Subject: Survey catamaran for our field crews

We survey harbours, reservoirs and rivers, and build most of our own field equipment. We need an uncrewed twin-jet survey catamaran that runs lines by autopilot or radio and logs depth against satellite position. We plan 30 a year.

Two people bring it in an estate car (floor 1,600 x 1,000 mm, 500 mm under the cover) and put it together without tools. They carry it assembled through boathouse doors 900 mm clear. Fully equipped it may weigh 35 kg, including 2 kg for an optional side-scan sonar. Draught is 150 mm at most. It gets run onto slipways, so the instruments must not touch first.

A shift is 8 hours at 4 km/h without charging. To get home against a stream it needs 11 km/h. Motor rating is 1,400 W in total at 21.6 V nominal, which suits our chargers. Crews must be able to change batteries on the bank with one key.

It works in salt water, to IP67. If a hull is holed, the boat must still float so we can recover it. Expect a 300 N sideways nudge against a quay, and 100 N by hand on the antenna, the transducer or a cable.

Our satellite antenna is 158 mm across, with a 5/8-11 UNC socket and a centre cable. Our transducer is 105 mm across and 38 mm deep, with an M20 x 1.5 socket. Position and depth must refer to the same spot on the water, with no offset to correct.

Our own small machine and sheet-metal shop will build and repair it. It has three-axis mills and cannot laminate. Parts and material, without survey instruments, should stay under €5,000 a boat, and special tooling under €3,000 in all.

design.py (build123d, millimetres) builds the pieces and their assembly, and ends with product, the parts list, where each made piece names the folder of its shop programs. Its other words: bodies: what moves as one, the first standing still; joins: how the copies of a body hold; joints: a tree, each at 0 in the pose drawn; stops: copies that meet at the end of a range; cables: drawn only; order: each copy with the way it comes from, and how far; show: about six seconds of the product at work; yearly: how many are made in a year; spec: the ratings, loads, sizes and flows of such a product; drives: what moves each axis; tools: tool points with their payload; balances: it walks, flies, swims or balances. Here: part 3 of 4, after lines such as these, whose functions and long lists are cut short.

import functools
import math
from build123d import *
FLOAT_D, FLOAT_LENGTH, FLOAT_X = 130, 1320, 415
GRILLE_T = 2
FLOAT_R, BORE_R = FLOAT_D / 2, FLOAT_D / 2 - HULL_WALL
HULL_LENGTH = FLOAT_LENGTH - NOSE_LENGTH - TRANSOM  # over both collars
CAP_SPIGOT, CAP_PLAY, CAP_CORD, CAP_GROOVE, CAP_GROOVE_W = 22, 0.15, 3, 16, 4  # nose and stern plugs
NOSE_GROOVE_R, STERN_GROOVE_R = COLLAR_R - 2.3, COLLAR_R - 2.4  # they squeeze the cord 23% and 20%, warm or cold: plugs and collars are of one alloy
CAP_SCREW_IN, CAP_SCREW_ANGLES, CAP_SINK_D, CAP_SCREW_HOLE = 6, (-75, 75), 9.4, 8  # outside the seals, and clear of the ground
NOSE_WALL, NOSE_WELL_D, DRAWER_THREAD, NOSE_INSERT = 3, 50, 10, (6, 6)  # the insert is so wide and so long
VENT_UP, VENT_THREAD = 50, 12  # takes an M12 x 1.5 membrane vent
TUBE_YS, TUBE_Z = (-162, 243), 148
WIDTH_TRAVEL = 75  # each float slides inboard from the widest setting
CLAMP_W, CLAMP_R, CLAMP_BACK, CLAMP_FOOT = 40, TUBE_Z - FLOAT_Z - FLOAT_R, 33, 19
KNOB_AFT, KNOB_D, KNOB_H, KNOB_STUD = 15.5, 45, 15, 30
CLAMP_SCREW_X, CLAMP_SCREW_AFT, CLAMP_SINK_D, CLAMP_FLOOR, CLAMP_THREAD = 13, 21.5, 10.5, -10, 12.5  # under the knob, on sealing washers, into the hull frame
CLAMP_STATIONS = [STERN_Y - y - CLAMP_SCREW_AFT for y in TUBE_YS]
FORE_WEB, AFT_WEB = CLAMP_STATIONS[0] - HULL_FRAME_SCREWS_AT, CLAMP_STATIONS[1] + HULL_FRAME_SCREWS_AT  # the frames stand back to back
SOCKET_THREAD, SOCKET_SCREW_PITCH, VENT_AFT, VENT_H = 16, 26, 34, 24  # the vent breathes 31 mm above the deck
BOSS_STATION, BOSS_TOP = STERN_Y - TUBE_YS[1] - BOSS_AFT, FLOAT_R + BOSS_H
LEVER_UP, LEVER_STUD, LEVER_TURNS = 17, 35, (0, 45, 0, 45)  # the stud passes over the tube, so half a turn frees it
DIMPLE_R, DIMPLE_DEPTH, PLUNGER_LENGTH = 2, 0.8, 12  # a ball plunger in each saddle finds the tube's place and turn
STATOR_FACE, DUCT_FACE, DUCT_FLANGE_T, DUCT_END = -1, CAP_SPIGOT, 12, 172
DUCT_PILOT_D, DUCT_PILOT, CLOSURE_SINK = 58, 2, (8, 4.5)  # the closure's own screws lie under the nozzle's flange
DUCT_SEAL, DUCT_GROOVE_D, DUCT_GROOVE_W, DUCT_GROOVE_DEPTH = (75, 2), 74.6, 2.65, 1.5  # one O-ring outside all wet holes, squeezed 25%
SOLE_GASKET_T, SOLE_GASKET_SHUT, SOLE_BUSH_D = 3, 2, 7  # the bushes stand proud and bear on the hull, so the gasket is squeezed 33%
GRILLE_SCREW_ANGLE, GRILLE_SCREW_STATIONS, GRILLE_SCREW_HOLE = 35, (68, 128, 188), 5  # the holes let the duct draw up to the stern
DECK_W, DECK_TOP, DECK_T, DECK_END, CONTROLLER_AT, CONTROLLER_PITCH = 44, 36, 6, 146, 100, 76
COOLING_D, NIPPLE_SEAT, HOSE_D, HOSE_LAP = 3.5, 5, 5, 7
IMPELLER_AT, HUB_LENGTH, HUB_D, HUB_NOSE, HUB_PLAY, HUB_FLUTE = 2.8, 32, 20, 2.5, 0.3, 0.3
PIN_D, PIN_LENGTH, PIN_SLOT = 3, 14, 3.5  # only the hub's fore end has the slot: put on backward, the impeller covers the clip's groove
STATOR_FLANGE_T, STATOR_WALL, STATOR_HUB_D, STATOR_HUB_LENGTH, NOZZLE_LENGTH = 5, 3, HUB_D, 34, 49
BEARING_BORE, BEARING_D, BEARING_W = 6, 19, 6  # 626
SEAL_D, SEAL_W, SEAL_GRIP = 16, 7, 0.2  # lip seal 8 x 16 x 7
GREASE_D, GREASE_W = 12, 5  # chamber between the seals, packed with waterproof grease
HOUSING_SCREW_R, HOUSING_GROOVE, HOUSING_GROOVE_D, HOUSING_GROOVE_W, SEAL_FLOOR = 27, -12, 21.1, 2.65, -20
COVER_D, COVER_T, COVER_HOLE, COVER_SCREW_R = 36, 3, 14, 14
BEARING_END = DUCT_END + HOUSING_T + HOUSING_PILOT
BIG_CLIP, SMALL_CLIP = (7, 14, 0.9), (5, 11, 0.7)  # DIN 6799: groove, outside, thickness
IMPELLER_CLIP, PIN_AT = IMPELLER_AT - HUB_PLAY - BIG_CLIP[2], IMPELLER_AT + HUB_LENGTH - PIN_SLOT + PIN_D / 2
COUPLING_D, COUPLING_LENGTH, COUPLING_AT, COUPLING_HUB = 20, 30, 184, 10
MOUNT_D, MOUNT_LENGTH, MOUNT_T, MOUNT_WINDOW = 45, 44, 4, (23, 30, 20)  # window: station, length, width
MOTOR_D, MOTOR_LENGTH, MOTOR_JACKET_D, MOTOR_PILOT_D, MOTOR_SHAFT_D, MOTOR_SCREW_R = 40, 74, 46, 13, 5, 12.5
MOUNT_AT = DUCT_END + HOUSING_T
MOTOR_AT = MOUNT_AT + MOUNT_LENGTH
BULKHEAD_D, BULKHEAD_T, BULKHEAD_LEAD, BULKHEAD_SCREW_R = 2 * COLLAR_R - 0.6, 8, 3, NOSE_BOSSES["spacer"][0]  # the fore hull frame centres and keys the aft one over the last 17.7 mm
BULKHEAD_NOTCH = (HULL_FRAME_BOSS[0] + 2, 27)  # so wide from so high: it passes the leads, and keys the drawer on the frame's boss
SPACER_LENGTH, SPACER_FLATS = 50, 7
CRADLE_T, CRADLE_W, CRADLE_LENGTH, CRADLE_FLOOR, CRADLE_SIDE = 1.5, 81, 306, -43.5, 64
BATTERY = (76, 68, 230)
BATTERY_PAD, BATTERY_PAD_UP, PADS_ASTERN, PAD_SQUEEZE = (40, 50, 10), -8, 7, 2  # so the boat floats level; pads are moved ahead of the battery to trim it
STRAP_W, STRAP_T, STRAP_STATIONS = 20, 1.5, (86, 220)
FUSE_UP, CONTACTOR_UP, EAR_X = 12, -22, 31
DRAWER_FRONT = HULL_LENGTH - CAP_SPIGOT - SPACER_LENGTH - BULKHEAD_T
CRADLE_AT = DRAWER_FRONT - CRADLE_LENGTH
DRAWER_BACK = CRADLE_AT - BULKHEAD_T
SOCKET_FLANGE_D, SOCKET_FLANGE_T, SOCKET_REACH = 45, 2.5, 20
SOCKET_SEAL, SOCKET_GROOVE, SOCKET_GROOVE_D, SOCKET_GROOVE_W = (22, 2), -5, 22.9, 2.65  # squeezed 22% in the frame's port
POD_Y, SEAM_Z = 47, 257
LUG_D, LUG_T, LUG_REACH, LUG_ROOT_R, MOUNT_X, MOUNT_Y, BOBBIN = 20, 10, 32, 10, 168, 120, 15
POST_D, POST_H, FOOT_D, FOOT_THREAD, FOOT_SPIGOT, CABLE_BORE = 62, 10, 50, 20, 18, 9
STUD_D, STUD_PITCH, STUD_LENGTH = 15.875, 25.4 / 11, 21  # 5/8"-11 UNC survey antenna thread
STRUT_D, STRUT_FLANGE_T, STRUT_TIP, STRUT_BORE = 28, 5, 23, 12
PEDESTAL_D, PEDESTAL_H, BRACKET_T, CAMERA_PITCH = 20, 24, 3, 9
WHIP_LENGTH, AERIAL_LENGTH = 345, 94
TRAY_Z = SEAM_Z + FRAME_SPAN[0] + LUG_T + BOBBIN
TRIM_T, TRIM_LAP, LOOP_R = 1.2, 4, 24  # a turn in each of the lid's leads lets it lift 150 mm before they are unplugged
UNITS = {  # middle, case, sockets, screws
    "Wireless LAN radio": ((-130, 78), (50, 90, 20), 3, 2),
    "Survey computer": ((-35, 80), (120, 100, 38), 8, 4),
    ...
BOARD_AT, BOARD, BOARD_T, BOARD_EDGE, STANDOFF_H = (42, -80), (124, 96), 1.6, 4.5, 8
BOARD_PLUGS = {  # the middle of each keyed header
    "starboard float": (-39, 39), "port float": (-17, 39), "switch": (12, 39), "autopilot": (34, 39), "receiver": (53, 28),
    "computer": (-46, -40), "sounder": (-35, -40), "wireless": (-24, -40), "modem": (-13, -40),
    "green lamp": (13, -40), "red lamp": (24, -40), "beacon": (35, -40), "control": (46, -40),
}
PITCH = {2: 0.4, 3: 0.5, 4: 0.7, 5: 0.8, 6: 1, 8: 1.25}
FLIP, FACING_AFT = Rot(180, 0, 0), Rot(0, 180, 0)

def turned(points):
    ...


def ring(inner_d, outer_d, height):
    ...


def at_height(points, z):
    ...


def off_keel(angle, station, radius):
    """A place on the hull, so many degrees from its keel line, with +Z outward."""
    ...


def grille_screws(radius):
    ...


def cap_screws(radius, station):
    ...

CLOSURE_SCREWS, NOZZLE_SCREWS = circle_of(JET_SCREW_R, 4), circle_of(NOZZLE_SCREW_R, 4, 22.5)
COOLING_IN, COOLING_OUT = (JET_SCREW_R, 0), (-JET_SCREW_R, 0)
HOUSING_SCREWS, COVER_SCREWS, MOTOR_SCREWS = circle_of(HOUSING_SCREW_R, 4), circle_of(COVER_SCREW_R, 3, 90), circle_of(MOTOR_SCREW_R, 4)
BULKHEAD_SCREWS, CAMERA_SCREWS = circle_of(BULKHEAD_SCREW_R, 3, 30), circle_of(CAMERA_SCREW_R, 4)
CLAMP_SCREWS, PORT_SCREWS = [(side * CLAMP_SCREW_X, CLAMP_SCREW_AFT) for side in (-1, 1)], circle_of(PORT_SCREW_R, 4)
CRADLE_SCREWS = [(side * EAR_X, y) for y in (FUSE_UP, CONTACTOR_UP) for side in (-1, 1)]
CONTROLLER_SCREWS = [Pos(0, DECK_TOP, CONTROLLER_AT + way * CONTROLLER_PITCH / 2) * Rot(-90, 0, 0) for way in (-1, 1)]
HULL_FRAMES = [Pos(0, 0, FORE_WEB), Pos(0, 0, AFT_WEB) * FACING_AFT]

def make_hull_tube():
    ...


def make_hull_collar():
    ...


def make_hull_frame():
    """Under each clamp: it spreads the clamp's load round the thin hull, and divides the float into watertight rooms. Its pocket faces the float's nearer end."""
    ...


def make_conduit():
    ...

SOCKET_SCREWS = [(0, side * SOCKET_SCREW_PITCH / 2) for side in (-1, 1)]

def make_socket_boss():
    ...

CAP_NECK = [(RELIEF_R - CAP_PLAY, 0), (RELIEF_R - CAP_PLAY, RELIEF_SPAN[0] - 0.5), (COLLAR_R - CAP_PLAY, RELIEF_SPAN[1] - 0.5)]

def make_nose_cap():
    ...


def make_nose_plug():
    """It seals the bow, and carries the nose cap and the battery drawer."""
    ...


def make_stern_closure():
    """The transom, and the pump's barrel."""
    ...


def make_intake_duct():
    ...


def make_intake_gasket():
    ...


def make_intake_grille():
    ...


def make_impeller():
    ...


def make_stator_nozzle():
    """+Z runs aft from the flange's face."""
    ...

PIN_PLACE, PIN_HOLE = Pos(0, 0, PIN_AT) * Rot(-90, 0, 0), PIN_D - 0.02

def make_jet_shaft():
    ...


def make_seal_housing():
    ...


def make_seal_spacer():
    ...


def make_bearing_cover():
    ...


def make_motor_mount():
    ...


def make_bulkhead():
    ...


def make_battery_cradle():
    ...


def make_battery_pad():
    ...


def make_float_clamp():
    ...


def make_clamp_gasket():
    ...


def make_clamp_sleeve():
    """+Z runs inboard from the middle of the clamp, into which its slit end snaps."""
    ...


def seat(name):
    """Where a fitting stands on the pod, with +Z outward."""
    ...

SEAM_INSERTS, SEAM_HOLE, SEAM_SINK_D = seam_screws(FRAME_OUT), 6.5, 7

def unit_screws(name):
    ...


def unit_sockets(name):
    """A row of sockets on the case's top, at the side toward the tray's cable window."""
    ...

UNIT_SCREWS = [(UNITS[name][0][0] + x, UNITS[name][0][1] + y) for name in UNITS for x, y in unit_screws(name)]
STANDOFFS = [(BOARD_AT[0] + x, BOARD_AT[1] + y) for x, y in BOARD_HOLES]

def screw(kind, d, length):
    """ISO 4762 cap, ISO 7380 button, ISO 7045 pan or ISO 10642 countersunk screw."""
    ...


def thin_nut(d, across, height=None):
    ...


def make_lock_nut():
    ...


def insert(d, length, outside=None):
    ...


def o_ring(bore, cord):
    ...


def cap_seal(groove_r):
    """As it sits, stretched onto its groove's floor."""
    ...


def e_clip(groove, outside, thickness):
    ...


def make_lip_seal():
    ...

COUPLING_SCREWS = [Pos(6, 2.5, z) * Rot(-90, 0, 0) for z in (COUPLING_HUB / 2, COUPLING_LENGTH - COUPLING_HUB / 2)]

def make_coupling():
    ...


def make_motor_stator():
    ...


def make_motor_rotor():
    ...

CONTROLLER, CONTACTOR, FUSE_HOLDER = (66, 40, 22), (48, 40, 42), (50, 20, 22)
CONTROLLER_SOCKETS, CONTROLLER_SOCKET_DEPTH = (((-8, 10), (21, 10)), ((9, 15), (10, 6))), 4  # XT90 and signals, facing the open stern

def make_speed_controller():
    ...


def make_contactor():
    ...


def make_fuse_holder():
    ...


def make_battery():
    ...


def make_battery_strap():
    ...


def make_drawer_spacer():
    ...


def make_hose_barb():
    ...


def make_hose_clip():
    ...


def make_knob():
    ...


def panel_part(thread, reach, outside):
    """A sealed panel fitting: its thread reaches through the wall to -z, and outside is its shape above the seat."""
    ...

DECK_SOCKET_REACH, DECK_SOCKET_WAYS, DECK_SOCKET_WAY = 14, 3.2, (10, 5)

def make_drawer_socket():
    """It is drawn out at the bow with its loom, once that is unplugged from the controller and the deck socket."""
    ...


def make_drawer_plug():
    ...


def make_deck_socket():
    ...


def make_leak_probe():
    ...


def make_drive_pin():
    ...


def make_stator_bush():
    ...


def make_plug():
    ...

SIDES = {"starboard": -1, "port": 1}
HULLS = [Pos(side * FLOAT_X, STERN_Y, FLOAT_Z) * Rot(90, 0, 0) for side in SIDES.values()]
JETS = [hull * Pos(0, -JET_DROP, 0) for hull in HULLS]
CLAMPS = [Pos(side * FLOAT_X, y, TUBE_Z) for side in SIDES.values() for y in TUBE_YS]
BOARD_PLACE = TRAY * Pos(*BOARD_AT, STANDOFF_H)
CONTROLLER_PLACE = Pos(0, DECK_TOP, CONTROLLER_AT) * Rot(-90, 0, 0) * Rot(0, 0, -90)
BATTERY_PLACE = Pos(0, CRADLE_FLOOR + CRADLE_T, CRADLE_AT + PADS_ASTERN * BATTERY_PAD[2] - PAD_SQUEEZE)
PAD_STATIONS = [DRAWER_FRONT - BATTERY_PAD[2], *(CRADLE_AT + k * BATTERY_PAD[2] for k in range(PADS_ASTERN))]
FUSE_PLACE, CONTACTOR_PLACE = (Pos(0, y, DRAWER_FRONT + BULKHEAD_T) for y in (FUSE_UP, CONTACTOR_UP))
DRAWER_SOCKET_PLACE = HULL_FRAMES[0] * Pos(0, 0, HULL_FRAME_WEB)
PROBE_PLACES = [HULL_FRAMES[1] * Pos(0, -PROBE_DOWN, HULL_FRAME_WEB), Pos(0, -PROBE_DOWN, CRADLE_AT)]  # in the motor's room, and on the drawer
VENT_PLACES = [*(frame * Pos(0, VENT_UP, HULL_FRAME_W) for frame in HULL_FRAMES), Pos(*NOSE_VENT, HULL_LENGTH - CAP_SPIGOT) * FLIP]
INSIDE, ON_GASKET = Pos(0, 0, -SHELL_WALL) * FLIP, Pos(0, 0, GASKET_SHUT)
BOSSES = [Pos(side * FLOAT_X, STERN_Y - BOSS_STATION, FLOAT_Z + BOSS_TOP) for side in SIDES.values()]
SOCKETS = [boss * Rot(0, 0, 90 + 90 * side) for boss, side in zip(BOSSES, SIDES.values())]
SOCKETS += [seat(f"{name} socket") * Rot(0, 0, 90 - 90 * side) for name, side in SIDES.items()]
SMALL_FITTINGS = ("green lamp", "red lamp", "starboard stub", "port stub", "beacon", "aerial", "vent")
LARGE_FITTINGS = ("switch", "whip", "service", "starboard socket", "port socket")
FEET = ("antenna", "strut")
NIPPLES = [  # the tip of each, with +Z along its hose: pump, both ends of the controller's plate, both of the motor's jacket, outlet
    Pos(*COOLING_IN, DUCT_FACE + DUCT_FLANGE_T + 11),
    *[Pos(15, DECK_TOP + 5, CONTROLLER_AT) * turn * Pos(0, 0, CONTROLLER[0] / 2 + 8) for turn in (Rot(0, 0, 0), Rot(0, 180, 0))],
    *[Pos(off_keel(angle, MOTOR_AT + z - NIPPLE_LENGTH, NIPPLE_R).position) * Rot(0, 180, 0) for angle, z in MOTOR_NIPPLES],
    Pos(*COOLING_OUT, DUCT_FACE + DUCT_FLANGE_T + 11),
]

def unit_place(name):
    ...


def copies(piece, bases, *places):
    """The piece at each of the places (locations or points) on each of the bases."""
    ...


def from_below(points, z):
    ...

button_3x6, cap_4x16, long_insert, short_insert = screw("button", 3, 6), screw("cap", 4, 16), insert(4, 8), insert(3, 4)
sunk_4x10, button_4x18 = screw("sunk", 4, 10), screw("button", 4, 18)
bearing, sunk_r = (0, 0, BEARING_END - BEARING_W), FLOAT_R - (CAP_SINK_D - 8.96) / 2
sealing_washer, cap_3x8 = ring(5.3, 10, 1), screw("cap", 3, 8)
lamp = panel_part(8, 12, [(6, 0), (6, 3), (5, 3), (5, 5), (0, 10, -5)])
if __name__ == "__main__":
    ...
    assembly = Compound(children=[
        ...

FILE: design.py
        seat("whip") * turned([(STUD_D / 2, 3), (9.5, 3), (9.5, 12), (6, 16), (0, 16), (0, 11), (STUD_D / 2, 11)]),  # Whip plug-1
        seat("whip") * turned([(0, 16), (5.5, 16), (5.5, 120), (4.5, WHIP_LENGTH - 4.5), (0, WHIP_LENGTH, -4.5)]),  # Whip-1
        seat("aerial") * panel_part(8, 12, [(6, 0), (6, 12), (3, 20), (3, AERIAL_LENGTH - 3), (0, AERIAL_LENGTH, -3)]),  # Mobile aerial-1
        *copies(panel_part(8, 12, [(5.5, 0), (5.5, 2), (3.5, 2), (3.5, 5), (0, 8.5, -3.5)]), [seat("starboard stub"), seat("port stub")]),  # Stub aerial
        seat("green lamp") * lamp,  # Green lamp-1
        seat("red lamp") * lamp,  # Red lamp-1
        seat("beacon") * panel_part(8, 12, [(11, 0), (11, 6), (0, 17, -11)]),  # Beacon-1
        seat("switch") * panel_part(16, 28, [(12, 0), (12, 3), (22.5, 3), (22.5, 9), (19.5, 12, -3), (0, 13, -190)]),  # Main switch-1
        seat("service") * panel_part(16, 14, [(10, 0), (10, 13), (6, 17, -4), (0, 17)]),  # Service socket-1
        seat("vent") * panel_part(8, 10, [(6, 0), (6, 4), (5, 5), (5, 19), (3, 21, -2), (0, 21)]),  # Pod vent-1
        *copies(thin_nut(8, 13), map(seat, SMALL_FITTINGS), INSIDE),  # Small panel nut
        *copies(thin_nut(16, 24), map(seat, LARGE_FITTINGS), INSIDE),  # Large panel nut
        *copies(panel_part(SOCKET_THREAD, 12, [(10, 0), (10, 3), (7, 3), (7, 10), (0, 10)]), SOCKETS[2:]),  # Cable socket
        *copies(make_deck_socket(), SOCKETS[:2]),  # Deck socket
        *copies(screw("button", 3, 8), BOSSES, *at_height(SOCKET_SCREWS, 2)),  # Socket screw
        *copies(make_plug(), SOCKETS, (0, 0, 3)),  # Cable plug
        *copies(make_hull_tube(), HULLS),  # Hull tube
        *copies(make_hull_collar(), HULLS, Pos(0, 0, HULL_LENGTH) * FACING_AFT, Location()),  # Hull collar
        *copies(make_hull_frame(), HULLS, *HULL_FRAMES),  # Hull frame
        *copies(make_conduit(), HULLS, (0, 0, (FORE_WEB + AFT_WEB) / 2)),  # Conduit
        *copies(panel_part(VENT_THREAD, 10, [(8.5, 0), (8.5, 5), (7, 7), (0, 7)]), HULLS, *VENT_PLACES),  # Frame vent
        *copies(make_drawer_socket(), HULLS, DRAWER_SOCKET_PLACE),  # Drawer socket
        *copies(o_ring(SOCKET_GROOVE_D - 0.4, SOCKET_SEAL[1]), HULLS, DRAWER_SOCKET_PLACE * Pos(0, 0, SOCKET_GROOVE)),  # Port seal
        *copies(cap_3x8, HULLS, *[DRAWER_SOCKET_PLACE * Pos(*p, SOCKET_FLANGE_T) for p in PORT_SCREWS]),  # Port screw
        *copies(make_leak_probe(), HULLS, *PROBE_PLACES),  # Leak probe
        *copies(make_socket_boss(), BOSSES),  # Socket boss
        *copies(panel_part(VENT_THREAD, 6, [(8.5, 0), (8.5, 4), (6, 4), (6, VENT_H - 7), (8.5, VENT_H - 7), (8.5, VENT_H - 2), (6.5, VENT_H), (0, VENT_H)]), BOSSES, (0, VENT_AFT)),  # Float vent
        *copies(make_float_clamp(), CLAMPS),  # Float clamp
        *copies(make_clamp_sleeve(), [clamp * Rot(0, math.copysign(90, -clamp.position.X), 0) for clamp in CLAMPS]),  # Clamp sleeve
        *copies(make_clamp_gasket(), HULLS, *[Pos(0, 0, station) * Rot(0, 0, 180) for station in CLAMP_STATIONS]),  # Clamp gasket
        *copies(sealing_washer, CLAMPS, *at_height(CLAMP_SCREWS, CLAMP_FLOOR)),  # Clamp washer
        *copies(screw("cap", 5, 20), CLAMPS, *at_height(CLAMP_SCREWS, CLAMP_FLOOR + 1)),  # Clamp screw
        *copies(make_knob(), CLAMPS, (0, KNOB_AFT, CLAMP_R)),  # Knob
        *copies(make_nose_cap(), HULLS, (0, 0, HULL_LENGTH)),  # Nose cap
        *copies(make_nose_plug(), HULLS, (0, 0, HULL_LENGTH)),  # Nose plug
        *copies(cap_seal(NOSE_GROOVE_R), HULLS, (0, 0, HULL_LENGTH - CAP_GROOVE)),  # Nose seal
        *copies(insert(4, *NOSE_INSERT[::-1]), HULLS, *cap_screws(CAP_NECK[0][0] - 0.2, HULL_LENGTH - CAP_SCREW_IN)),  # Nose insert
        *copies(sunk_4x10, HULLS, *cap_screws(sunk_r, HULL_LENGTH - CAP_SCREW_IN)),  # Nose screw
        *copies(make_drawer_spacer(), HULLS, *at_height(BULKHEAD_SCREWS, DRAWER_FRONT + BULKHEAD_T)),  # Drawer spacer
        *copies(make_bulkhead(), HULLS, (0, 0, DRAWER_FRONT), (0, 0, DRAWER_BACK)),  # Bulkhead
        *copies(cap_4x16, HULLS, *from_below(BULKHEAD_SCREWS, DRAWER_FRONT)),  # Bulkhead screw
        *copies(make_battery_cradle(), HULLS, (0, 0, CRADLE_AT)),  # Battery cradle
        *copies(button_4x18, HULLS, *at_height(CRADLE_SCREWS, CRADLE_AT + CRADLE_T)),  # Cradle screw
        *copies(make_battery_pad(), HULLS, *[(0, BATTERY_PAD_UP, z) for z in PAD_STATIONS]),  # Battery pad
        *copies(make_battery(), HULLS, BATTERY_PLACE),  # Battery
        *copies(make_battery_strap(), HULLS, *[(0, CRADLE_FLOOR, CRADLE_AT + z) for z in STRAP_STATIONS]),  # Battery strap
        *copies(make_fuse_holder(), HULLS, FUSE_PLACE),  # Fuse holder
        *copies(make_contactor(), HULLS, CONTACTOR_PLACE),  # Contactor
        *copies(make_drawer_plug(), HULLS, Pos(0, 0, DRAWER_BACK) * FACING_AFT),  # Drawer plug
        *copies(button_4x18, HULLS, *from_below(CRADLE_SCREWS, DRAWER_FRONT - CRADLE_T)),  # Ear screw
        *copies(make_lock_nut(), HULLS, *at_height(CRADLE_SCREWS, DRAWER_FRONT + BULKHEAD_T + 2), *from_below(CRADLE_SCREWS[:2], DRAWER_BACK - 2), *from_below(CRADLE_SCREWS[2:], DRAWER_BACK)),  # Lock nut
        *copies(make_stern_closure(), HULLS),  # Stern closure
        *copies(cap_seal(STERN_GROOVE_R), HULLS, (0, 0, CAP_GROOVE)),  # Stern seal
        *copies(sunk_4x10, HULLS, *cap_screws(sunk_r, CAP_SCREW_IN)),  # Stern screw
        *copies(make_intake_duct(), JETS),  # Intake duct
        *copies(make_intake_gasket(), HULLS),  # Intake gasket
        *copies(make_intake_grille(), HULLS),  # Intake grille
        *copies(insert(4, 8, SOLE_BUSH_D), HULLS, *grille_screws(math.sqrt(BORE_R**2 - SOLE_BUSH_D**2 / 4))),  # Sole insert
        *copies(screw("button", 4, 10), HULLS, *grille_screws(FLOAT_R + GRILLE_T)),  # Grille screw
        *copies(long_insert, JETS, *from_below(CLOSURE_SCREWS, DUCT_FACE), *at_height(HOUSING_SCREWS, DUCT_END)),  # Flange insert
        *copies(o_ring(*DUCT_SEAL), JETS, (0, 0, DUCT_FACE - DUCT_GROOVE_DEPTH / 2)),  # Duct seal
        *copies(screw("cap", 4, 25), JETS, *from_below(CLOSURE_SCREWS, STATOR_FACE + CLOSURE_SINK[1])),  # Closure screw

        *copies(make_stator_nozzle(), JETS, Pos(0, 0, STATOR_FACE) * FLIP),  # Stator nozzle
        *copies(make_stator_bush(), JETS, Pos(0, 0, STATOR_FACE) * FLIP),  # Stator bush
        *copies(ring(4.3, 9, 0.8), JETS, *from_below(NOZZLE_SCREWS, STATOR_FACE - STATOR_FLANGE_T)),  # Nozzle washer
        *copies(screw("cap", 4, 14), JETS, *from_below(NOZZLE_SCREWS, STATOR_FACE - STATOR_FLANGE_T - 0.8)),  # Nozzle screw
        *copies(make_hose_barb(), JETS, *at_height((COOLING_IN, COOLING_OUT), DUCT_FACE + DUCT_FLANGE_T)),  # Hose barb
        *copies(make_hose_clip(), JETS, *[tip * Pos(0, 0, 1.5 - HOSE_LAP) for tip in NIPPLES]),  # Hose clip
        *copies(make_seal_housing(), JETS, (0, 0, DUCT_END)),  # Seal housing
        *copies(o_ring(21, 2), JETS, (0, 0, DUCT_END + HOUSING_GROOVE)),  # Housing seal
        *copies(make_lip_seal(), JETS, (0, 0, DUCT_END + SEAL_FLOOR), Pos(0, 0, DUCT_END + SEAL_FLOOR + 2 * SEAL_W + GREASE_W) * FLIP),  # Lip seal
        *copies(make_seal_spacer(), JETS, (0, 0, DUCT_END + SEAL_FLOOR + SEAL_W)),  # Seal spacer
        *copies(ring(10.8, BEARING_D, BEARING_W), JETS, bearing),  # Bearing outer ring
        *copies(ring(BEARING_BORE, 10.2, BEARING_W), JETS, bearing),  # Bearing inner ring
        *copies(make_bearing_cover(), JETS, (0, 0, BEARING_END)),  # Bearing cover
        *copies(screw("cap", 3, 10), JETS, *at_height(COVER_SCREWS, BEARING_END + COVER_T)),  # Cover screw
        *copies(make_jet_shaft(), JETS),  # Jet shaft
        *copies(make_impeller(), JETS, (0, 0, IMPELLER_AT)),  # Impeller
        *copies(e_clip(*BIG_CLIP), JETS, (0, 0, IMPELLER_CLIP)),  # Impeller clip
        *copies(make_drive_pin(), JETS, PIN_PLACE * Pos(0, 0, -PIN_LENGTH / 2)),  # Drive pin
        *copies(e_clip(*SMALL_CLIP), JETS, Pos(0, 0, BEARING_END) * Rot(0, 0, 180)),  # Bearing clip
        *copies(make_coupling(), JETS, (0, 0, COUPLING_AT)),  # Coupling
        *copies(cap_3x8, JETS, *[Pos(0, 0, COUPLING_AT) * place for place in COUPLING_SCREWS]),  # Coupling screw
        *copies(make_motor_mount(), JETS, (0, 0, MOUNT_AT)),  # Motor mount
        *copies(cap_4x16, JETS, *at_height(HOUSING_SCREWS, MOUNT_AT + MOUNT_T)),  # Mount screw
        *copies(make_motor_stator(), JETS, (0, 0, MOTOR_AT)),  # Motor stator
        *copies(make_motor_rotor(), JETS, (0, 0, MOTOR_AT)),  # Motor rotor
        *copies(cap_3x8, JETS, *from_below(MOTOR_SCREWS, MOTOR_AT - MOUNT_T)),  # Motor screw
        *copies(make_speed_controller(), JETS, CONTROLLER_PLACE),  # Speed controller
        *copies(short_insert, JETS, *CONTROLLER_SCREWS),  # Deck insert
        *copies(button_3x6, JETS, *[place * Pos(0, 0, 2) for place in CONTROLLER_SCREWS]),  # Controller screw
    ])


# ================================================================ product
UP, DOWN, FORWARD, AFT, TO_PORT = [0, 0, 1], [0, 0, -1], [0, -1, 0], [0, 1, 0], [1, 0, 0]


def made(folder, material, finish):
    return {"folder": folder, "material": material, "finish": finish}


def thread(male, d, pitch, z0, z1, at=(0, 0)):
    return {"male": male, "d": d, "pitch": pitch, "from": [*at, z0], "to": [*at, z1]}


def bought(name, finish, grams, *threads, **more):
    return {"bought": name, "finish": finish, "grams": grams, **({"threads": list(threads)} if threads else {}), **more}


def standard(name, material="stainless steel 316"):
    return {"bought": name, "material": material, "finish": "stainless steel"}


def unit(name, title, finish, grams):
    return {name: bought(title, finish, grams, *[thread(False, 3, 0.5, 0, 6, p) for p in unit_screws(name)])}


ALUMINIUM, SHEET, STAINLESS, ACETAL, EPDM = "aluminium 6061-T6", "aluminium 5052-H32", "stainless steel 316", "acetal (POM)", "rubber EPDM"
YELLOW, MOTOR = "#ffc80a plastic", "brushless motor 4074, 400 rpm/V, 22 V 700 W, with water jacket and thermistor"
ANTENNA = "multi-band survey satellite antenna, 5/8-11 UNC, centre feed, 5 V 0.2 W"
WHIP = "passive flexible whip antenna 2.4 GHz with N plug"
SMALL_THREAD, LARGE_THREAD = thread(True, 8, 0.75, 0, -12), thread(True, 16, 1.5, 0, -14)

PIECES = {
    "Lower shell": made("lower_shell", "ASA", YELLOW),
    "Upper shell": made("upper_shell", "ASA", YELLOW),
    "Belt": made("belt", EPDM, "black rubber"),
    "Seam frame": made("seam_frame", "ABS", "black plastic"),
    "Lid frame": made("lid_frame", "ABS", "black plastic"),
    "Pod saddle": made("pod_saddle", ALUMINIUM, "aluminium"),
    "Saddle plate": made("saddle_plate", SHEET, "aluminium"),
    "Cross tube": made("cross_tube", STAINLESS, "stainless steel"),
    "Equipment tray": made("equipment_tray", SHEET, "aluminium"),
    "Power board": made("power_board", "FR4", "green plastic"),
    "Foot gasket": made("foot_gasket", EPDM, "black rubber"),
    "Backing washer": made("backing_washer", SHEET, "aluminium"),
    "Belly plate": made("belly_plate", SHEET, "aluminium"),
    "Antenna post": made("antenna_post", ALUMINIUM, "aluminium"),
    "Sounder strut": made("sounder_strut", ALUMINIUM, "aluminium"),
    "Camera gasket": made("camera_gasket", EPDM, "black rubber"),
    "Camera ring": made("camera_ring", ALUMINIUM, "black paint"),
    "Camera bracket": made("camera_bracket", "resin", "light grey plastic"),
    "Hull tube": made("hull_tube", ALUMINIUM, "aluminium"),
    "Hull collar": made("hull_collar", ALUMINIUM, "aluminium"),
    "Hull frame": made("hull_frame", ALUMINIUM, "aluminium"),
    "Conduit": made("conduit", ALUMINIUM, "aluminium"),
    "Socket boss": made("socket_boss", ALUMINIUM, "aluminium"),
    "Float clamp": made("float_clamp", ALUMINIUM, "aluminium"),
    "Clamp sleeve": made("clamp_sleeve", ACETAL, "grey plastic"),  # a UV-stabilised grade
    "Clamp gasket": made("clamp_gasket", EPDM, "black rubber"),
    "Nose cap": made("nose_cap", "ABS", "black paint"),
    "Nose plug": made("nose_plug", ALUMINIUM, "black anodised aluminium"),
    "Bulkhead": made("bulkhead", "ABS", "white plastic"),
    "Battery cradle": made("battery_cradle", SHEET, "aluminium"),
    "Battery pad": made("battery_pad", "foam", "dark grey foam"),
    "Stern closure": made("stern_closure", ALUMINIUM, "aluminium"),
    "Intake duct": made("intake_duct", "ASA", "dark grey paint"),
    "Intake gasket": made("intake_gasket", "foam", "black foam"),  # closed-cell EPDM sponge
    "Intake grille": made("intake_grille", SHEET, "aluminium"),
    "Stator nozzle": made("stator_nozzle", "ASA", "black plastic"),
    "Impeller": made("impeller", ALUMINIUM, "aluminium"),
    "Jet shaft": made("jet_shaft", STAINLESS, "stainless steel"),
    "Seal housing": made("seal_housing", ALUMINIUM, "aluminium"),
    "Seal spacer": made("seal_spacer", ACETAL, "white plastic"),
    "Bearing cover": made("bearing_cover", SHEET, "aluminium"),
    "Motor mount": made("motor_mount", ALUMINIUM, "aluminium"),
    "Seam cord": bought("closed-cell silicone sponge sealing cord 5 mm, joined to a ring", "red foam", 14, material="foam"),
    "Strut seal": bought("bonded sealing washer M20", "stainless steel", 3),
    "Window trim": bought("rubber edge trim for 1.5 mm sheet", "black rubber", 9, material=EPDM),
    **{name: bought("bonded sealing washer M5", "stainless steel", 0.4) for name in ("Sealing washer", "Clamp washer")},
    "Lever washer": bought("large plain washer M6, 18 across", "stainless steel", 2.8, material=STAINLESS),
    "Lever": bought("cranked adjustable clamping lever M6x35", "black plastic", 38, thread(True, 6, 1, 0, -LEVER_STUD)),
    "Knob": bought("fluted knob 45 mm, polyamide, stainless stud M8x30", "#333336 plastic", 34, thread(True, 8, 1.25, 0, -KNOB_STUD)),
    "Ball plunger": bought("stainless ball plunger M5 x 12 with locking patch", "stainless steel", 1.2, thread(True, 5, 0.8, 0, PLUNGER_LENGTH), material=STAINLESS),
    "Tube plug": bought("ribbed plug for tube 25 x 2", "grey plastic", 2, material="TPE"),
    "Rubber mount": bought("rubber mount 15 x 15, M4 male and female", "black rubber", 7, thread(True, 4, 0.7, 0, -8), thread(False, 4, 0.7, BOBBIN, BOBBIN - 6)),
    **unit("Survey computer", "fanless computer with logger, 12 V 8 W", "black paint", 420),
    **unit("Sounder unit", "broadband echo sounder unit 80 to 120 kHz, 12 V 4 W", "aluminium", 190),
    **unit("Satellite receiver", "differential satellite receiver, 5 V 1.5 W", "light grey plastic", 120),
    **unit("Autopilot", "autopilot with inertial unit and compass, 5 V 2 W", "dark grey plastic", 60),
    **unit("Wireless LAN radio", "wireless LAN radio 2.4 GHz, 12 V 3 W", "white plastic", 80),
    **unit("Mobile modem", "mobile network modem, 12 V 2 W", "blue plastic", 70),
    **unit("Control receiver", "radio control receiver 2.4 GHz, 5 V 0.3 W", "black plastic", 20),
    "Antenna base": bought(ANTENNA, "#5a4a30 paint", 250, thread(False, STUD_D, STUD_PITCH, 0, STUD_LENGTH + 1)),
    "Antenna radome": bought(ANTENNA, "#7ae614 plastic", 100),
    "Transducer": bought("potted echo sounder transducer 80 to 120 kHz, M20 x 1.5", "#55565a plastic", 480, thread(False, FOOT_THREAD, 1.5, 0, STRUT_TIP)),
    "Camera dome": bought("flanged acrylic camera dome 34 mm", "clear", 8, material="acrylic"),
    "Camera": bought("board camera 14 mm, 5 V 0.6 W", "black plastic", 5, *[thread(False, 2, 0.4, 0, 4, (side * CAMERA_PITCH / 2, 0)) for side in (-1, 1)]),
    "Whip socket": bought("sealed N bulkhead socket, 50 ohm", "brass", 35, LARGE_THREAD, thread(True, STUD_D, 25.4 / 24, 3, 11)),
    "Whip plug": bought(WHIP, "brass", 15, thread(False, STUD_D, 25.4 / 24, 3, 11)),
    "Whip": bought(WHIP, "#55554c plastic", 55),
    "Mobile aerial": bought("sealed through-panel mobile network aerial", "grey plastic", 12, SMALL_THREAD),
    "Stub aerial": bought("sealed through-panel stub aerial 2.4 GHz", "#6b5a28 plastic", 4, SMALL_THREAD),
    "Green lamp": bought("sealed LED panel lamp, green, 12 V 0.3 W", "#3f9a1e plastic", 5, SMALL_THREAD),
    "Red lamp": bought("sealed LED panel lamp, red, 12 V 0.3 W", "#a01820 plastic", 5, SMALL_THREAD),
    "Beacon": bought("sealed LED flashing beacon, amber, 12 V 0.5 W", "#ff9000 plastic", 12, SMALL_THREAD),
    "Main switch": bought("sealed latching mushroom stop switch, 30 V 10 A", "#333336 plastic", 35, LARGE_THREAD),
    "Service socket": bought("sealed data socket with cap, M16 x 1.5", "#1545d0 plastic", 14, LARGE_THREAD),
    "Pod vent": bought("membrane vent M8 x 0.75", "#e6cc30 plastic", 3, thread(True, 8, 0.75, 0, -10)),
    "Float vent": bought("mushroom membrane vent M12 x 1.5", "black plastic", 5, thread(True, VENT_THREAD, 1.5, 0, -6)),
    "Frame vent": bought("membrane vent M12 x 1.5", "black plastic", 4, thread(True, VENT_THREAD, 1.5, 0, -10)),  # passes air from room to room, but no water
    "Deck socket": bought("sealed keyed flange socket, 8 poles, 30 V 5 A", "stainless steel", 20, thread(True, 14, 1, 3, 10)),
    "Drawer socket": bought("sealed blind-mate flange socket, 2 poles 50 A and 6 poles 5 A, 60 V", "black plastic", 28),
    "Drawer plug": bought("blind-mate drawer plug with floating contacts, 2 poles 50 A and 6 poles 5 A, 60 V", "black plastic", 30),
    "Leak probe": bought("self-adhesive bilge water sensor, two electrodes, 5 V", "white plastic", 3),
    "Cable socket": bought("sealed keyed socket, 8 poles, 30 V 5 A, M16 x 1.5", "stainless steel", 18, thread(True, SOCKET_THREAD, 1.5, 0, -12), thread(True, 14, 1, 3, 10)),
    "Cable plug": bought("sealed keyed angle plug, 8 poles, 30 V 5 A", "black plastic", 14, thread(False, 14, 1, 0, 7)),
    "Battery": bought("lithium-ion battery 6S8P, 21.6 V 25 Ah 540 Wh, with protection board and thermistor", "blue plastic", 2750),
    "Drawer spacer": bought("hexagon spacer M4 x 50, male and female", "aluminium", 6, thread(False, 4, 0.7, 0, 10), thread(True, 4, 0.7, SPACER_LENGTH, SPACER_LENGTH + 8), material=ALUMINIUM),
    "Battery strap": bought("hook-and-loop strap 20 mm", "black fabric", 8, material="fabric"),
    "Fuse holder": bought("fuse holder with fuses 40 A and 5 A, 32 V", "red plastic", 35),
    "Contactor": bought("sealed contactor 50 A with timed pre-charge, coil 24 V 2 W", "black plastic", 130),
    "Speed controller": bought("reversing brushless speed controller 35 V 60 A, 3300 uF at its input, with opto-isolated signals and thermal cut-back, on a water-cooled plate", "black paint", 140),
    "Motor stator": bought(MOTOR, "black paint", 330, *[thread(False, 3, 0.5, 0, 6, (x, -y)) for x, y in MOTOR_SCREWS]),
    "Motor rotor": bought(MOTOR, "steel", 100),
    "Coupling": bought("clamping jaw coupling 20 x 30, bores 5 and 6, 3 N m", "aluminium", 20,
                       *[{"male": False, "d": 3, "pitch": 0.5, "from": [p.position.X, -0.5, p.position.Z], "to": [p.position.X, -7.5, p.position.Z]} for p in COUPLING_SCREWS]),
    "Hose barb": bought("hose barb for 3 mm hose, 5 mm spigot", "brass", 2, material="brass"),
    "Hose clip": bought("spring band clip for 5 mm hose", "stainless steel", 0.2, material="stainless spring steel 301"),
    "Lip seal": bought("shaft lip seal 8 x 16 x 7", "black rubber", 3, material="rubber NBR"),  # back to back: one holds water at rest, the other air under suction
    "Stator bush": bought("water-lubricated polymer plain bush 6 x 10 x 12", "dark grey plastic", 0.9, material=ACETAL),
    "Nose seal": {"bought": "ORING 116x3", "material": "rubber NBR"},
    "Stern seal": {"bought": "ORING 116x3", "material": "rubber NBR"},
    "Port seal": {"bought": "ORING 22x2", "material": "rubber NBR"},
    "Duct seal": {"bought": "ORING 75x2", "material": "rubber NBR"},
    "Housing seal": {"bought": "ORING 21x2", "material": "rubber NBR"},
    "Seam insert": {"bought": "INSERT M3x4"},
    "Mount insert": {"bought": "INSERT M4x8"},
    "Nose insert": bought("threaded insert M4 in M6 x 6, with locking patch", "stainless steel", 0.6, thread(True, NOSE_INSERT[0], 1, 0, -NOSE_INSERT[1]), thread(False, 4, 0.7, 0, -NOSE_INSERT[1]), material=STAINLESS),
    "Deck insert": {"bought": "INSERT M3x4"},
    "Flange insert": {"bought": "INSERT M4x8"},
    "Sole insert": bought("knurled bond-in bush M4 x 8, 7 across", "stainless steel", 1.6, thread(False, 4, 0.7, 0, -8), material=STAINLESS),
    **{f"Bearing {part} ring": standard("BEARING 626", "stainless steel 420") for part in ("outer", "inner")},
    **{name: standard(size) for name, size in {  # screws without a lock nut have a nylon locking patch
        "Impeller clip": "DIN6799 7", "Bearing clip": "DIN6799 5", "Lock nut": "ISO10511 M4", "Drive pin": "ISO2338 3x14", "Nozzle washer": "ISO7089 M4",
        "Standoff": "STANDOFF M3x8", "Foot nut": "ISO4035 M20x1.5", "Large panel nut": "ISO4035 M16x1.5", "Small panel nut": "ISO4035 M8x0.75",
        "Seam screw": "ISO10642 M3x14", "Saddle screw": "ISO7380 M5x16", "Tray screw": "ISO7380 M4x6", "Board screw": "ISO7380 M3x6",
        "Unit screw": "ISO7380 M3x6", "Camera screw": "ISO7045 M2x5", "Ring screw": "ISO7380 M3x12", "Clamp screw": "ISO4762 M5x20",
        "Nose screw": "ISO10642 M4x10", "Stern screw": "ISO10642 M4x10", "Bulkhead screw": "ISO4762 M4x16", "Cradle screw": "ISO7380 M4x18", "Ear screw": "ISO7380 M4x18",
        "Grille screw": "ISO7380 M4x10", "Nozzle screw": "ISO4762 M4x14", "Closure screw": "ISO4762 M4x25", "Cover screw": "ISO4762 M3x10", "Mount screw": "ISO4762 M4x16",
        "Motor screw": "ISO4762 M3x8", "Coupling screw": "ISO4762 M3x8", "Controller screw": "ISO7380 M3x6", "Socket screw": "ISO7380 M3x8", "Port screw": "ISO4762 M3x8",
    }.items()},
}

IN_A_FLOAT = {
    "Hull tube": 1, "Hull collar": 2, "Hull frame": 2, "Conduit": 1, "Frame vent": 3, "Drawer socket": 1, "Port seal": 1, "Port screw": 4, "Leak probe": 2,
    "Socket boss": 1, "Deck socket": 1, "Socket screw": 2, "Cable plug": 1, "Float vent": 1, "Float clamp": 2, "Clamp sleeve": 2, "Clamp gasket": 2, "Clamp washer": 4, "Clamp screw": 4,
    "Nose cap": 1, "Nose plug": 1, "Nose seal": 1, "Nose insert": 2, "Nose screw": 2, "Drawer spacer": 3, "Bulkhead": 2, "Bulkhead screw": 3, "Battery cradle": 1, "Cradle screw": 4,
    "Battery pad": len(PAD_STATIONS), "Battery": 1, "Battery strap": 2, "Fuse holder": 1, "Contactor": 1, "Drawer plug": 1, "Ear screw": 4, "Lock nut": 8,
    "Stern closure": 1, "Stern seal": 1, "Stern screw": 2, "Closure screw": 4, "Duct seal": 1, "Intake duct": 1, "Intake gasket": 1, "Intake grille": 1,
    "Sole insert": 6, "Grille screw": 6, "Flange insert": 8, "Stator nozzle": 1, "Stator bush": 1, "Nozzle washer": 4, "Nozzle screw": 4, "Hose barb": 2, "Hose clip": 6,
    "Seal housing": 1, "Housing seal": 1, "Lip seal": 2, "Seal spacer": 1, "Bearing outer ring": 1, "Bearing cover": 1, "Cover screw": 3, "Motor mount": 1, "Mount screw": 4,
    "Motor stator": 1, "Motor screw": 4, "Speed controller": 1, "Deck insert": 2, "Controller screw": 2,
}
IN_A_ROTOR = {"Jet shaft": 1, "Impeller": 1, "Drive pin": 1, "Impeller clip": 1, "Bearing clip": 1, "Bearing inner ring": 1, "Coupling": 1, "Coupling screw": 2, "Motor rotor": 1}
KNOBS = ("fore knob", "aft knob")


def numbered(name, count, first=1):
    return [f"{name}-{first + k}" for k in range(count)]


def one_side(n):
    """For float n, 0 to starboard and 1 to port: the copies of each of its pieces."""
    return {name: numbered(name, count, 1 + n * count) for name, count in (IN_A_FLOAT | IN_A_ROTOR | {"Knob": 2}).items()}


def way(place, direction=UP):
    return [round(v, 5) for v in (place * Pos(*direction)).position - place.position]


def put(what, direction=None, travel=30, **how):
    return {"put": [what] if isinstance(what, str) else what, **({"from": direction, "travel": travel} if direction else {}), **how}


def group(name, *steps):
    return {"group": name, "steps": list(steps)}


def float_joins(n):
    c = one_side(n)
    pairs = [
        ("Hull collar", "Hull tube", "glue"), ("Hull frame", "Hull tube", "glue"), ("Socket boss", "Hull tube", "glue"), ("Hull frame", "Conduit", "glue"),  # epoxy, cured in a jig on two master tubes
        ("Nose cap", "Nose plug", "glue"),  # polyurethane
        ("Sole insert", "Intake duct", "glue"), ("Hose barb", "Intake duct", "glue"), ("Intake gasket", "Intake duct", "glue"),
        ("Flange insert", "Intake duct", "press"), ("Deck insert", "Intake duct", "press"),  # melted in
        ("Lip seal", "Seal housing", "press"), ("Stator bush", "Stator nozzle", "press"), ("Bearing inner ring", "Jet shaft", "press"), ("Drive pin", "Jet shaft", "press"),
        ("Coupling", "Jet shaft", "clamp"), ("Coupling", "Motor rotor", "clamp"),
        ("Battery strap", "Battery cradle", "tie"),  # closed by hook and loop
        ("Impeller clip", "Jet shaft", "snap"), ("Bearing clip", "Jet shaft", "snap"),
    ]
    joins = [[copy, c[other][0], kind] for name, other, kind in pairs for copy in c[name]]
    stuck = [*zip(c["Leak probe"], (c["Hull frame"][1], c["Bulkhead"][1])), *zip(c["Battery pad"], c["Bulkhead"] + c["Battery pad"][1:]), *zip(c["Clamp gasket"], c["Float clamp"])]  # self-adhesive
    return joins + [[a, b, "glue"] for a, b in stuck] + [[a, b, "snap"] for a, b in zip(c["Clamp sleeve"], c["Float clamp"])]


def float_joints(n, name):
    c, side = one_side(n), SIDES[name]
    knobs = [{"name": f"{name} {knob}", "type": "screw", "on": f"{name} float", "moves": f"{name} {knob}", "at": [side * FLOAT_X, y + KNOB_AFT, TUBE_Z], "axis": UP,
              "pitch": PITCH[8], "range": [0, 360 * (KNOB_STUD / PITCH[8] + 1)], "comes_out": True} for knob, y in zip(KNOBS, TUBE_YS)]
    return [  # the range is that between the stops; with its knobs out, a float slides right off the tubes
        {"name": f"{name} width", "type": "slide", "on": "pod", "moves": f"{name} float", "at": [side * FLOAT_X, TUBE_YS[0], TUBE_Z], "axis": [side, 0, 0],
         "range": [-WIDTH_TRAVEL, 0], "after": {knob["name"]: 180 for knob in knobs}, "holds_by": [c["Clamp sleeve"][0], "Cross tube-1"]},
        {"name": f"{name} impeller", "type": "hinge", "on": f"{name} float", "moves": f"{name} rotor", "at": list((JETS[n] * Pos(0, 0, BEARING_END)).position), "axis": FORWARD},
        *knobs,
    ]


def float_order(n, name):
    c, hull, inboard = one_side(n), HULLS[n], [-SIDES[name], 0, 0]
    radial = lambda piece, angles, each: [put(c[piece][k * each:(k + 1) * each], way(hull * off_keel(a, 0, 0))) for k, a in enumerate(angles)]
    sole = (-GRILLE_SCREW_ANGLE, GRILLE_SCREW_ANGLE), len(GRILLE_SCREW_STATIONS)
    return [
        group(f"{name} frames", put(c["Conduit"]), put(c["Hull frame"][0], FORWARD), put(c["Hull frame"][1], AFT), put([c["Frame vent"][1], c["Leak probe"][0]], AFT, 50), put(c["Frame vent"][0], FORWARD)),
        group(f"{name} socket", put(c["Drawer socket"]), put(c["Port seal"], AFT)),
        # the frames go in dry and as one; waxed studs through the deck's screw holes pin them in place and turn while the epoxy is injected
        # the socket's loom is led through the conduit, and plugged into the deck socket before that is screwed down
        group(f"{name} hull", put(c["Hull tube"]), put(f"@{name} frames", FORWARD, 840), put(c["Hull collar"][0], FORWARD), put(c["Hull collar"][1], AFT),
              put(f"@{name} socket", FORWARD, 440), put(c["Port screw"], FORWARD, 430), put(c["Socket boss"], UP), put(c["Deck socket"] + c["Float vent"], UP), put(c["Socket screw"], UP)),
        *[group(f"{name} clamp {k + 1}", put(c["Float clamp"][k]), put(c["Clamp sleeve"][k], inboard, 50), put(c["Clamp gasket"][k], DOWN)) for k in range(2)],
        group(f"{name} housing", put(c["Seal housing"]), put(c["Housing seal"], AFT), *[put(part, FORWARD, 40) for part in (c["Lip seal"][0], c["Seal spacer"], c["Lip seal"][1])],
              put(c["Bearing outer ring"] + c["Bearing inner ring"], FORWARD)),
        group(f"{name} shaft", put(c["Jet shaft"]), put(c["Drive pin"], UP), put(c["Impeller"], AFT, 60), put(c["Impeller clip"], DOWN, 45)),
        group(f"{name} motor", put(c["Motor mount"]), put(c["Motor stator"] + c["Motor rotor"], FORWARD), put(c["Motor screw"], AFT, 60)),
        group(f"{name} jet", put(c["Intake duct"]), put(c["Flange insert"][:4], AFT), put(c["Flange insert"][4:], FORWARD, 40), put(c["Deck insert"], UP), *radial("Sole insert", *sole),
              *[put(barb, path=[[0, -12, 0], [25 * side, 0, 0]]) for barb, side in zip(c["Hose barb"], (1, -1))], put(c["Intake gasket"], DOWN), put(f"@{name} housing", FORWARD, 60), put(f"@{name} shaft", AFT, 200), put(c["Bearing clip"], UP, 60),
              put(c["Bearing cover"], FORWARD), put(c["Cover screw"], FORWARD, 40), put(c["Coupling"], FORWARD), put(c["Coupling screw"][0], UP, 50),
              put(f"@{name} motor", FORWARD, 50), put(c["Mount screw"], FORWARD, 140), put(c["Coupling screw"][1], UP, 50),
              put(c["Speed controller"], UP), put(c["Controller screw"], UP, 40), put(c["Hose clip"], in_place="opened")),  # with the hoses
        group(f"{name} stern", put(c["Stern closure"]), put(c["Stern seal"] + c["Duct seal"], FORWARD)),
        group(f"{name} nozzle", put(c["Stator nozzle"]), put(c["Stator bush"], FORWARD)),
        group(f"{name} cradle", put(c["Battery cradle"]), put(c["Bulkhead"][0], FORWARD), put(c["Ear screw"], path=[[0, 25, 0], [0, 0, 110]]), put(c["Fuse holder"] + c["Contactor"], FORWARD),
              put(c["Lock nut"][:4], FORWARD, 70), put(c["Bulkhead"][1], AFT), put(c["Cradle screw"], path=[[0, -25, 0], [0, 0, 110]]), put(c["Drawer plug"], AFT), put(c["Lock nut"][4:], AFT, 40),
              put(c["Leak probe"][1], DOWN)),
        group(f"{name} drawer", put(c["Nose plug"]), put(c["Nose cap"], FORWARD), put([c["Frame vent"][2], *c["Nose seal"]], AFT), *radial("Nose insert", CAP_SCREW_ANGLES, 1), put(c["Drawer spacer"], AFT),
              put(f"@{name} cradle", AFT), put(c["Bulkhead screw"], AFT), *[put(pad, UP, 90) for pad in c["Battery pad"]], put(c["Battery"], UP, 120), put(c["Battery strap"], in_place="tied")),
        # the controller is plugged in through the open stern; the grille's screws are tightened once the closure's have drawn the duct onto its seat
        group(f"{name} float", put(f"@{name} hull"), *[put(f"@{name} clamp {k + 1}", UP) for k in range(2)], put(c["Clamp washer"], UP, 50), put(c["Clamp screw"], UP, 50),
              put(f"@{name} jet", path=[[0, 0, 7], [0, 320, 0]]), put(c["Intake grille"], DOWN), *radial("Grille screw", *sole),
              put(f"@{name} stern", AFT, 60), *radial("Stern screw", CAP_SCREW_ANGLES, 1), put(c["Closure screw"], AFT, 50),
              put(f"@{name} nozzle", AFT), put(c["Nozzle washer"], AFT, 60), put(c["Nozzle screw"], AFT, 70),
              put(f"@{name} drawer", FORWARD, 430), *radial("Nose screw", CAP_SCREW_ANGLES, 1)),
    ]


def fitting(copy, name):
    """A panel fitting, which comes with its own seal, from outside, then its nut from inside."""
    nut = f"Small panel nut-{SMALL_FITTINGS.index(name) + 1}" if name in SMALL_FITTINGS else f"Large panel nut-{LARGE_FITTINGS.index(name) + 1}"
    return [put(copy, way(seat(name)), 50), put(nut, way(seat(name), DOWN), 140)]


def foot(n, copy, plate):
    out, inward = way(seat(FEET[n])), way(seat(FEET[n]), DOWN)
    return [put(f"Foot gasket-{n + 1}", out), put(copy, out), put(plate, inward, 140), put(f"Foot nut-{n + 1}", inward, 140)]


SEAM_WAYS, CAMERA_OUT, CAMERA_IN = [way(place) for place in SEAM_INSERTS], way(seat("camera")), way(seat("camera"), DOWN)
POD_ORDER = [
    group("frame", put("Seam frame-1"), *[put(copy, out) for copy, out in zip(numbered("Seam insert", 12), SEAM_WAYS)], put(numbered("Mount insert", 4), UP)),
    group("tray", put("Equipment tray-1"), put(numbered("Standoff", len(STANDOFFS)), UP), put("Window trim-1", in_place="opened"), put([f"{name}-1" for name in UNITS], UP), put(numbered("Unit screw", len(UNIT_SCREWS)), DOWN),
          put("Power board-1", UP, 50), put(numbered("Board screw", len(STANDOFFS)), UP, 50)),
    group("camera", put("Camera bracket-1"), put("Camera-1", CAMERA_OUT), put(numbered("Camera screw", 2), CAMERA_IN, 40)),
    group("lid", put("Upper shell-1"), put("Lid frame-1", DOWN), *foot(0, "Antenna post-1", "Backing washer-1"), *fitting("Green lamp-1", "green lamp"), *fitting("Red lamp-1", "red lamp"), *fitting("Stub aerial-1", "starboard stub"),
          *fitting("Stub aerial-2", "port stub"), *fitting("Beacon-1", "beacon"), *fitting("Mobile aerial-1", "aerial"), *fitting("Main switch-1", "switch"), *fitting("Whip socket-1", "whip"),
          put("@camera", CAMERA_IN, 170), put("Camera gasket-1", CAMERA_OUT, 50), put("Camera dome-1", CAMERA_OUT, 50), put("Camera ring-1", CAMERA_OUT, 60), put(numbered("Ring screw", 4), CAMERA_IN, 140),
          put("Foot gasket-3", UP), put(["Antenna base-1", "Antenna radome-1"], UP, 90)),
    put("Lower shell-1"), put("@frame", UP), put(numbered("Saddle plate", 4), UP, 110), put(numbered("Pod saddle", 4), DOWN), put(numbered("Sealing washer", 8), UP, 110), put(numbered("Saddle screw", 8), UP, 110),
    *foot(1, "Sounder strut-1", "Belly plate-1"), put("Strut seal-1", DOWN), put("Transducer-1", DOWN), *fitting("Service socket-1", "service"), *fitting("Pod vent-1", "vent"),
    *fitting("Cable socket-1", "starboard socket"), *fitting("Cable socket-2", "port socket"),
    put(numbered("Rubber mount", 4), UP), put("@tray", UP), put(numbered("Tray screw", 4), UP, 60), put("Seam cord-1", UP, 120), put("@lid", UP, 80),
    *[put(copy, out) for copy, out in zip(numbered("Seam screw", 12), SEAM_WAYS)], put("Belt-1", UP, 260),
    put(numbered("Cross tube", 2), TO_PORT, 700), put(["Tube plug-1", "Tube plug-3"], [-1, 0, 0]), put(["Tube plug-2", "Tube plug-4"], TO_PORT),
    put(numbered("Lever washer", 4), path=[[0, -5, 0], [0, 0, -170]]), *[put(f"Lever-{k + 1}", path=[[0, -37, 0], [0, 0, -170]]) for k in range(4)], put(numbered("Ball plunger", 4), path=[[0, 15, 0], [0, 0, -130]]),
]
FIELD_ORDER = [
    *[put(f"@{name} float", [side, 0, 0], 120) for name, side in SIDES.items()], put(numbered("Knob", 4), UP, 50),
    *[put(f"Cable plug-{k + 1}", way(place)) for k, place in enumerate(SOCKETS)], put(["Whip plug-1", "Whip-1"], way(seat("whip"))),
]


def at(body, place, point=(0, 0, 0), direction=UP):
    return [body, [round(v, 2) for v in (place * Pos(*point)).position], way(place, direction)]


def cable(d, colour, *through):
    return {"d": d, "finish": f"{colour} rubber", "through": list(through)}


def coil(body, place, radius, pitch, turns):
    """A right-handed coil along the place's Z, which starts on its X."""
    return [at(body, place * Pos(0, 0, pitch * k / 4) * Rot(0, 0, 90 * k), (radius, 0, 0), Vector(0, 2 * math.pi * radius, pitch).normalized()) for k in range(4 * turns + 1)]


def float_cables(n, name):
    body, side = f"{name} float", SIDES[name]
    hull, jet = (functools.partial(at, body, place) for place in (HULLS[n], JETS[n]))
    ahead, astern, above, below = [0, 0, 1], [0, 0, -1], [0, 1, 0], [0, -1, 0]
    pack, fuse, contactor = BATTERY_PLACE.position.Z + BATTERY[2] - 30, FUSE_PLACE.position.Z + FUSE_HOLDER[2] + 6, CONTACTOR_PLACE.position.Z + CONTACTOR[2] + 6
    level, motor_end = DECK_TOP + 16, MOTOR_AT + MOTOR_LENGTH
    controller = lambda x, direction: jet((x, level, CONTROLLER_AT + CONTROLLER[0] / 2), direction)
    lane = BULKHEAD_NOTCH[1] + 6  # the leads' height in both bulkheads' notches
    over = lambda x, low, z: [hull((x, low, z), ahead), hull((x, low + 8, z + 8), above), hull((x, lane - 8, z + 8), above), hull((x, lane, z), astern)]
    past_socket = lambda x: [hull((x, 46, pack + 10), astern), hull((x, 46, pack - 50), astern)]
    to_plug = lambda x: [hull((x, lane, DRAWER_BACK + 60), astern), hull((x, lane, DRAWER_BACK), astern)]
    loom = lambda x, y: [at(body, HULLS[n] * DRAWER_SOCKET_PLACE, (x, y, -SOCKET_REACH), astern), hull((x, y, AFT_WEB - 20), astern)]
    socket = lambda x, fore, drop, direction: hull((x * DECK_SOCKET_WAYS, BOSS_TOP - DECK_SOCKET_REACH + 4 - drop, BOSS_STATION + fore), direction)
    probes = [functools.partial(at, body, HULLS[n] * place, (0, 6, 3)) for place in PROBE_PLACES]
    (supply, supply_up), (signals, signals_up) = (place for place, _ in CONTROLLER_SOCKETS)

    def to_controller(x, up, bend):
        y, z = DECK_TOP + up, CONTROLLER_AT - CONTROLLER[0] / 2
        return [jet((x, y + 2 * bend, motor_end - 30), astern), jet((x, y + 2 * bend, z), astern), jet((x, y + bend, z - bend), below), jet((x, y, z), ahead), jet((x, y, z + CONTROLLER_SOCKET_DEPTH), ahead)]

    onto, off = ([at(body, JETS[n] * tip, (0, 0, -HOSE_LAP), direction) for tip in NIPPLES] for direction in (DOWN, UP))
    plate = NIPPLES[1].position.Z - CONTROLLER_AT
    return [
        # drawer
        cable(4.5, "red", hull((6, lane, pack + 10), ahead), hull((14, 42, fuse), ahead), hull((15, 27, fuse + 15), below), hull((16, FUSE_UP, fuse), astern)),
        cable(4.5, "red", hull((-16, FUSE_UP, fuse), ahead), hull((-16, FUSE_UP, contactor), ahead), hull((-14.5, -5, contactor + 17), below), hull((-13, CONTACTOR_UP, contactor), astern)),
        cable(4.5, "red", hull((13, CONTACTOR_UP, contactor), ahead), hull((11, -6, contactor + 16), above), hull((-6, lane - 15, contactor + 16), [-0.4, 0.9, 0]), hull((-12, lane, contactor), astern),
              hull((-15, lane + 3, pack + 10), astern), *to_plug(-12)),
        cable(4.5, "black", hull((5, lane, pack - 10), astern), *to_plug(5)),
        cable(2.5, "red", hull((0, FUSE_UP, fuse), ahead), hull((0, (FUSE_UP + lane) / 2, fuse + 10), above), hull((0, lane, fuse), astern), *past_socket(0), *to_plug(0)),
        cable(2.5, "black", hull((10, lane, pack - 10), astern), *to_plug(10)),
        *[cable(2, "blue", *over(x, CONTACTOR_UP - 12, contactor - 6), *past_socket(x), *to_plug(x)) for x in (-6, -3)],
        cable(2, "yellow", probes[1](above), hull((10, -38, CRADLE_AT + 5), [1, 0, 0]), hull((29, -24, CRADLE_AT + 14), above), hull((29, 12, CRADLE_AT + 14), above), hull((14, lane, CRADLE_AT + 4), astern), to_plug(14)[1]),
        # loom, from the drawer's socket through the conduit: the drive's pair to the controller; hotel plus, hotel minus, and the four cores of coil and probe to the deck socket
        cable(4.5, "red", *loom(-8, -4), *to_controller(supply - 5, supply_up, 14)),
        cable(4.5, "black", *loom(-3, -7), *to_controller(supply + 5, supply_up, 14)),
        *[cable(d, colour, *loom(-DECK_SOCKET_WAYS, 3 + fore), socket(-1, fore, 24, above), socket(-1, fore, 0, above)) for d, colour, fore in ((2.5, "red", 3.6), (2.5, "black", 0.9), (4, "grey", -2.6))],
        # from the deck socket to the controller's signal socket, and to the motor room's probe
        cable(3, "white", socket(1, -2, 0, below), socket(1, -2, 7, below), hull((4, 45, BOSS_STATION - 14), astern), *to_controller(signals, signals_up, 9.5)),
        cable(2, "yellow", socket(1, 2, 0, below), socket(1, 2, 12, below), hull((18, 0, BOSS_STATION + 20), below), probes[0](below)),
        # motor: three phases and its thermistor
        *[cable(4, "yellow", jet((x - 6, 0, motor_end), ahead), jet((x, level / 2, motor_end + level / 2), above), jet((x + 6.5, level, motor_end), astern), controller(x + 6.5, astern)) for x in (1, 5.5, 10)],
        cable(2, "white", jet((-10, 0, motor_end), ahead), jet((-10, level / 2, motor_end + level / 2), above), jet((-10, level, motor_end), astern), controller(-10, astern)),
        # cooling hoses: pump, controller's plate, motor's jacket, stern
        cable(HOSE_D, "white", off[0], jet(NIPPLES[0].position, ahead), jet((47, DECK_TOP + 5, CONTROLLER_AT + plate), ahead), jet((31, DECK_TOP + 5, CONTROLLER_AT + plate + 16), [-1, 0, 0]), jet(NIPPLES[1].position, astern), onto[1]),
        cable(HOSE_D, "white", off[2], jet(NIPPLES[2].position, astern), jet((-6, 46, CONTROLLER_AT - plate - 21), [-1, 0.2, 0]), jet((-27, 50, CONTROLLER_AT - plate), ahead), jet((-25, 42, 150), ahead), jet((0, 36, 200), ahead),
              jet(NIPPLES[3].position, ahead), onto[3]),
        cable(HOSE_D, "white", off[4], jet(NIPPLES[4].position, astern), jet((-38, 0, 195), astern), jet(NIPPLES[5].position, astern), onto[5]),
        cable(7, "black", at(body, SOCKETS[n], (26, 0, 14), TO_PORT), at("pod", Location(), (side * 240, TUBE_YS[1] + 72, TUBE_Z - 12), [-side, 0, 0]), at("pod", SOCKETS[2 + n], (26, 0, 14), [-1, 0, 0])),
    ]


def socket_of(name, k):
    return (unit_place(name) * Pos(*unit_sockets(name)[k])).position


def header(name):
    return (BOARD_PLACE * Pos(*BOARD_PLUGS[name], BOARD_T)).position

def spot(point, direction):
    return at("pod", Location(), tuple(point), list(direction))


def arch(d, colour, a, b, height):
    """A lead between two sockets that face up, at a height over the tray."""
    run = Vector(b.X - a.X, b.Y - a.Y, 0)
    bend, level = min(22, run.length / 2), lambda p: Vector(p.X, p.Y, TRAY_Z + height)
    over = [level(a) + run.normalized() * bend] + [level(b) - run.normalized() * bend] * (run.length > 50)
    return cable(d, colour, spot(a, UP), *[spot(p, run.normalized()) for p in over], spot(b, DOWN))


def from_lid(d, colour, place, reach, b, loop, height):
    """A lead from a fitting in the lid to a socket, by way of a service loop over the tray."""
    start = (place * Pos(0, 0, -reach)).position
    along = Vector(b.X - start.X, b.Y - start.Y, 0).normalized()
    out = along.cross(Vector(DOWN))
    turn = Location(Plane(Vector(*loop, TRAY_Z + height + 3 * d) - out * LOOP_R, x_dir=out, z_dir=DOWN))
    return cable(d, colour, at("pod", place, (0, 0, -reach), DOWN), *coil("pod", turn, LOOP_R, 3 * d, 1), spot(b, DOWN))


def from_bowl(d, colour, place, reach, window_x, b, height):
    """A lead from a fitting in the lower shell, up through the tray's window to a socket."""
    start, window = (place * Pos(0, 0, -reach)).position, Vector(window_x, POD_Y, TRAY_Z)
    along = Vector(window.X - start.X, window.Y - start.Y, 0).normalized()
    under = [Vector(p.X, p.Y, TRAY_Z - 45) for p in (start + along * 32, window - along * 32)]
    return cable(d, colour, at("pod", place, (0, 0, -reach), DOWN), *[spot(p, along) for p in under], *arch(d, colour, window, b, height)["through"])


def two_cores(lead):
    """A supply lead and its black return, side by side."""
    run = Vector(lead["through"][-1][1]) - Vector(lead["through"][0][1])
    aside, rise = Vector(-run.Y, run.X, 0).normalized(), lambda direction: Vector(0, 0, 1 - abs(direction[2]))
    moved = lambda shift: [[body, [round(v, 2) for v in Vector(point) + (aside + rise(direction)) * shift], direction] for body, point, direction in lead["through"]]
    return [lead | {"through": moved(0.55 * lead["d"])}, cable(lead["d"], "black", *moved(-0.55 * lead["d"]))]


COMPUTER = [socket_of("Survey computer", k) for k in range(8)]
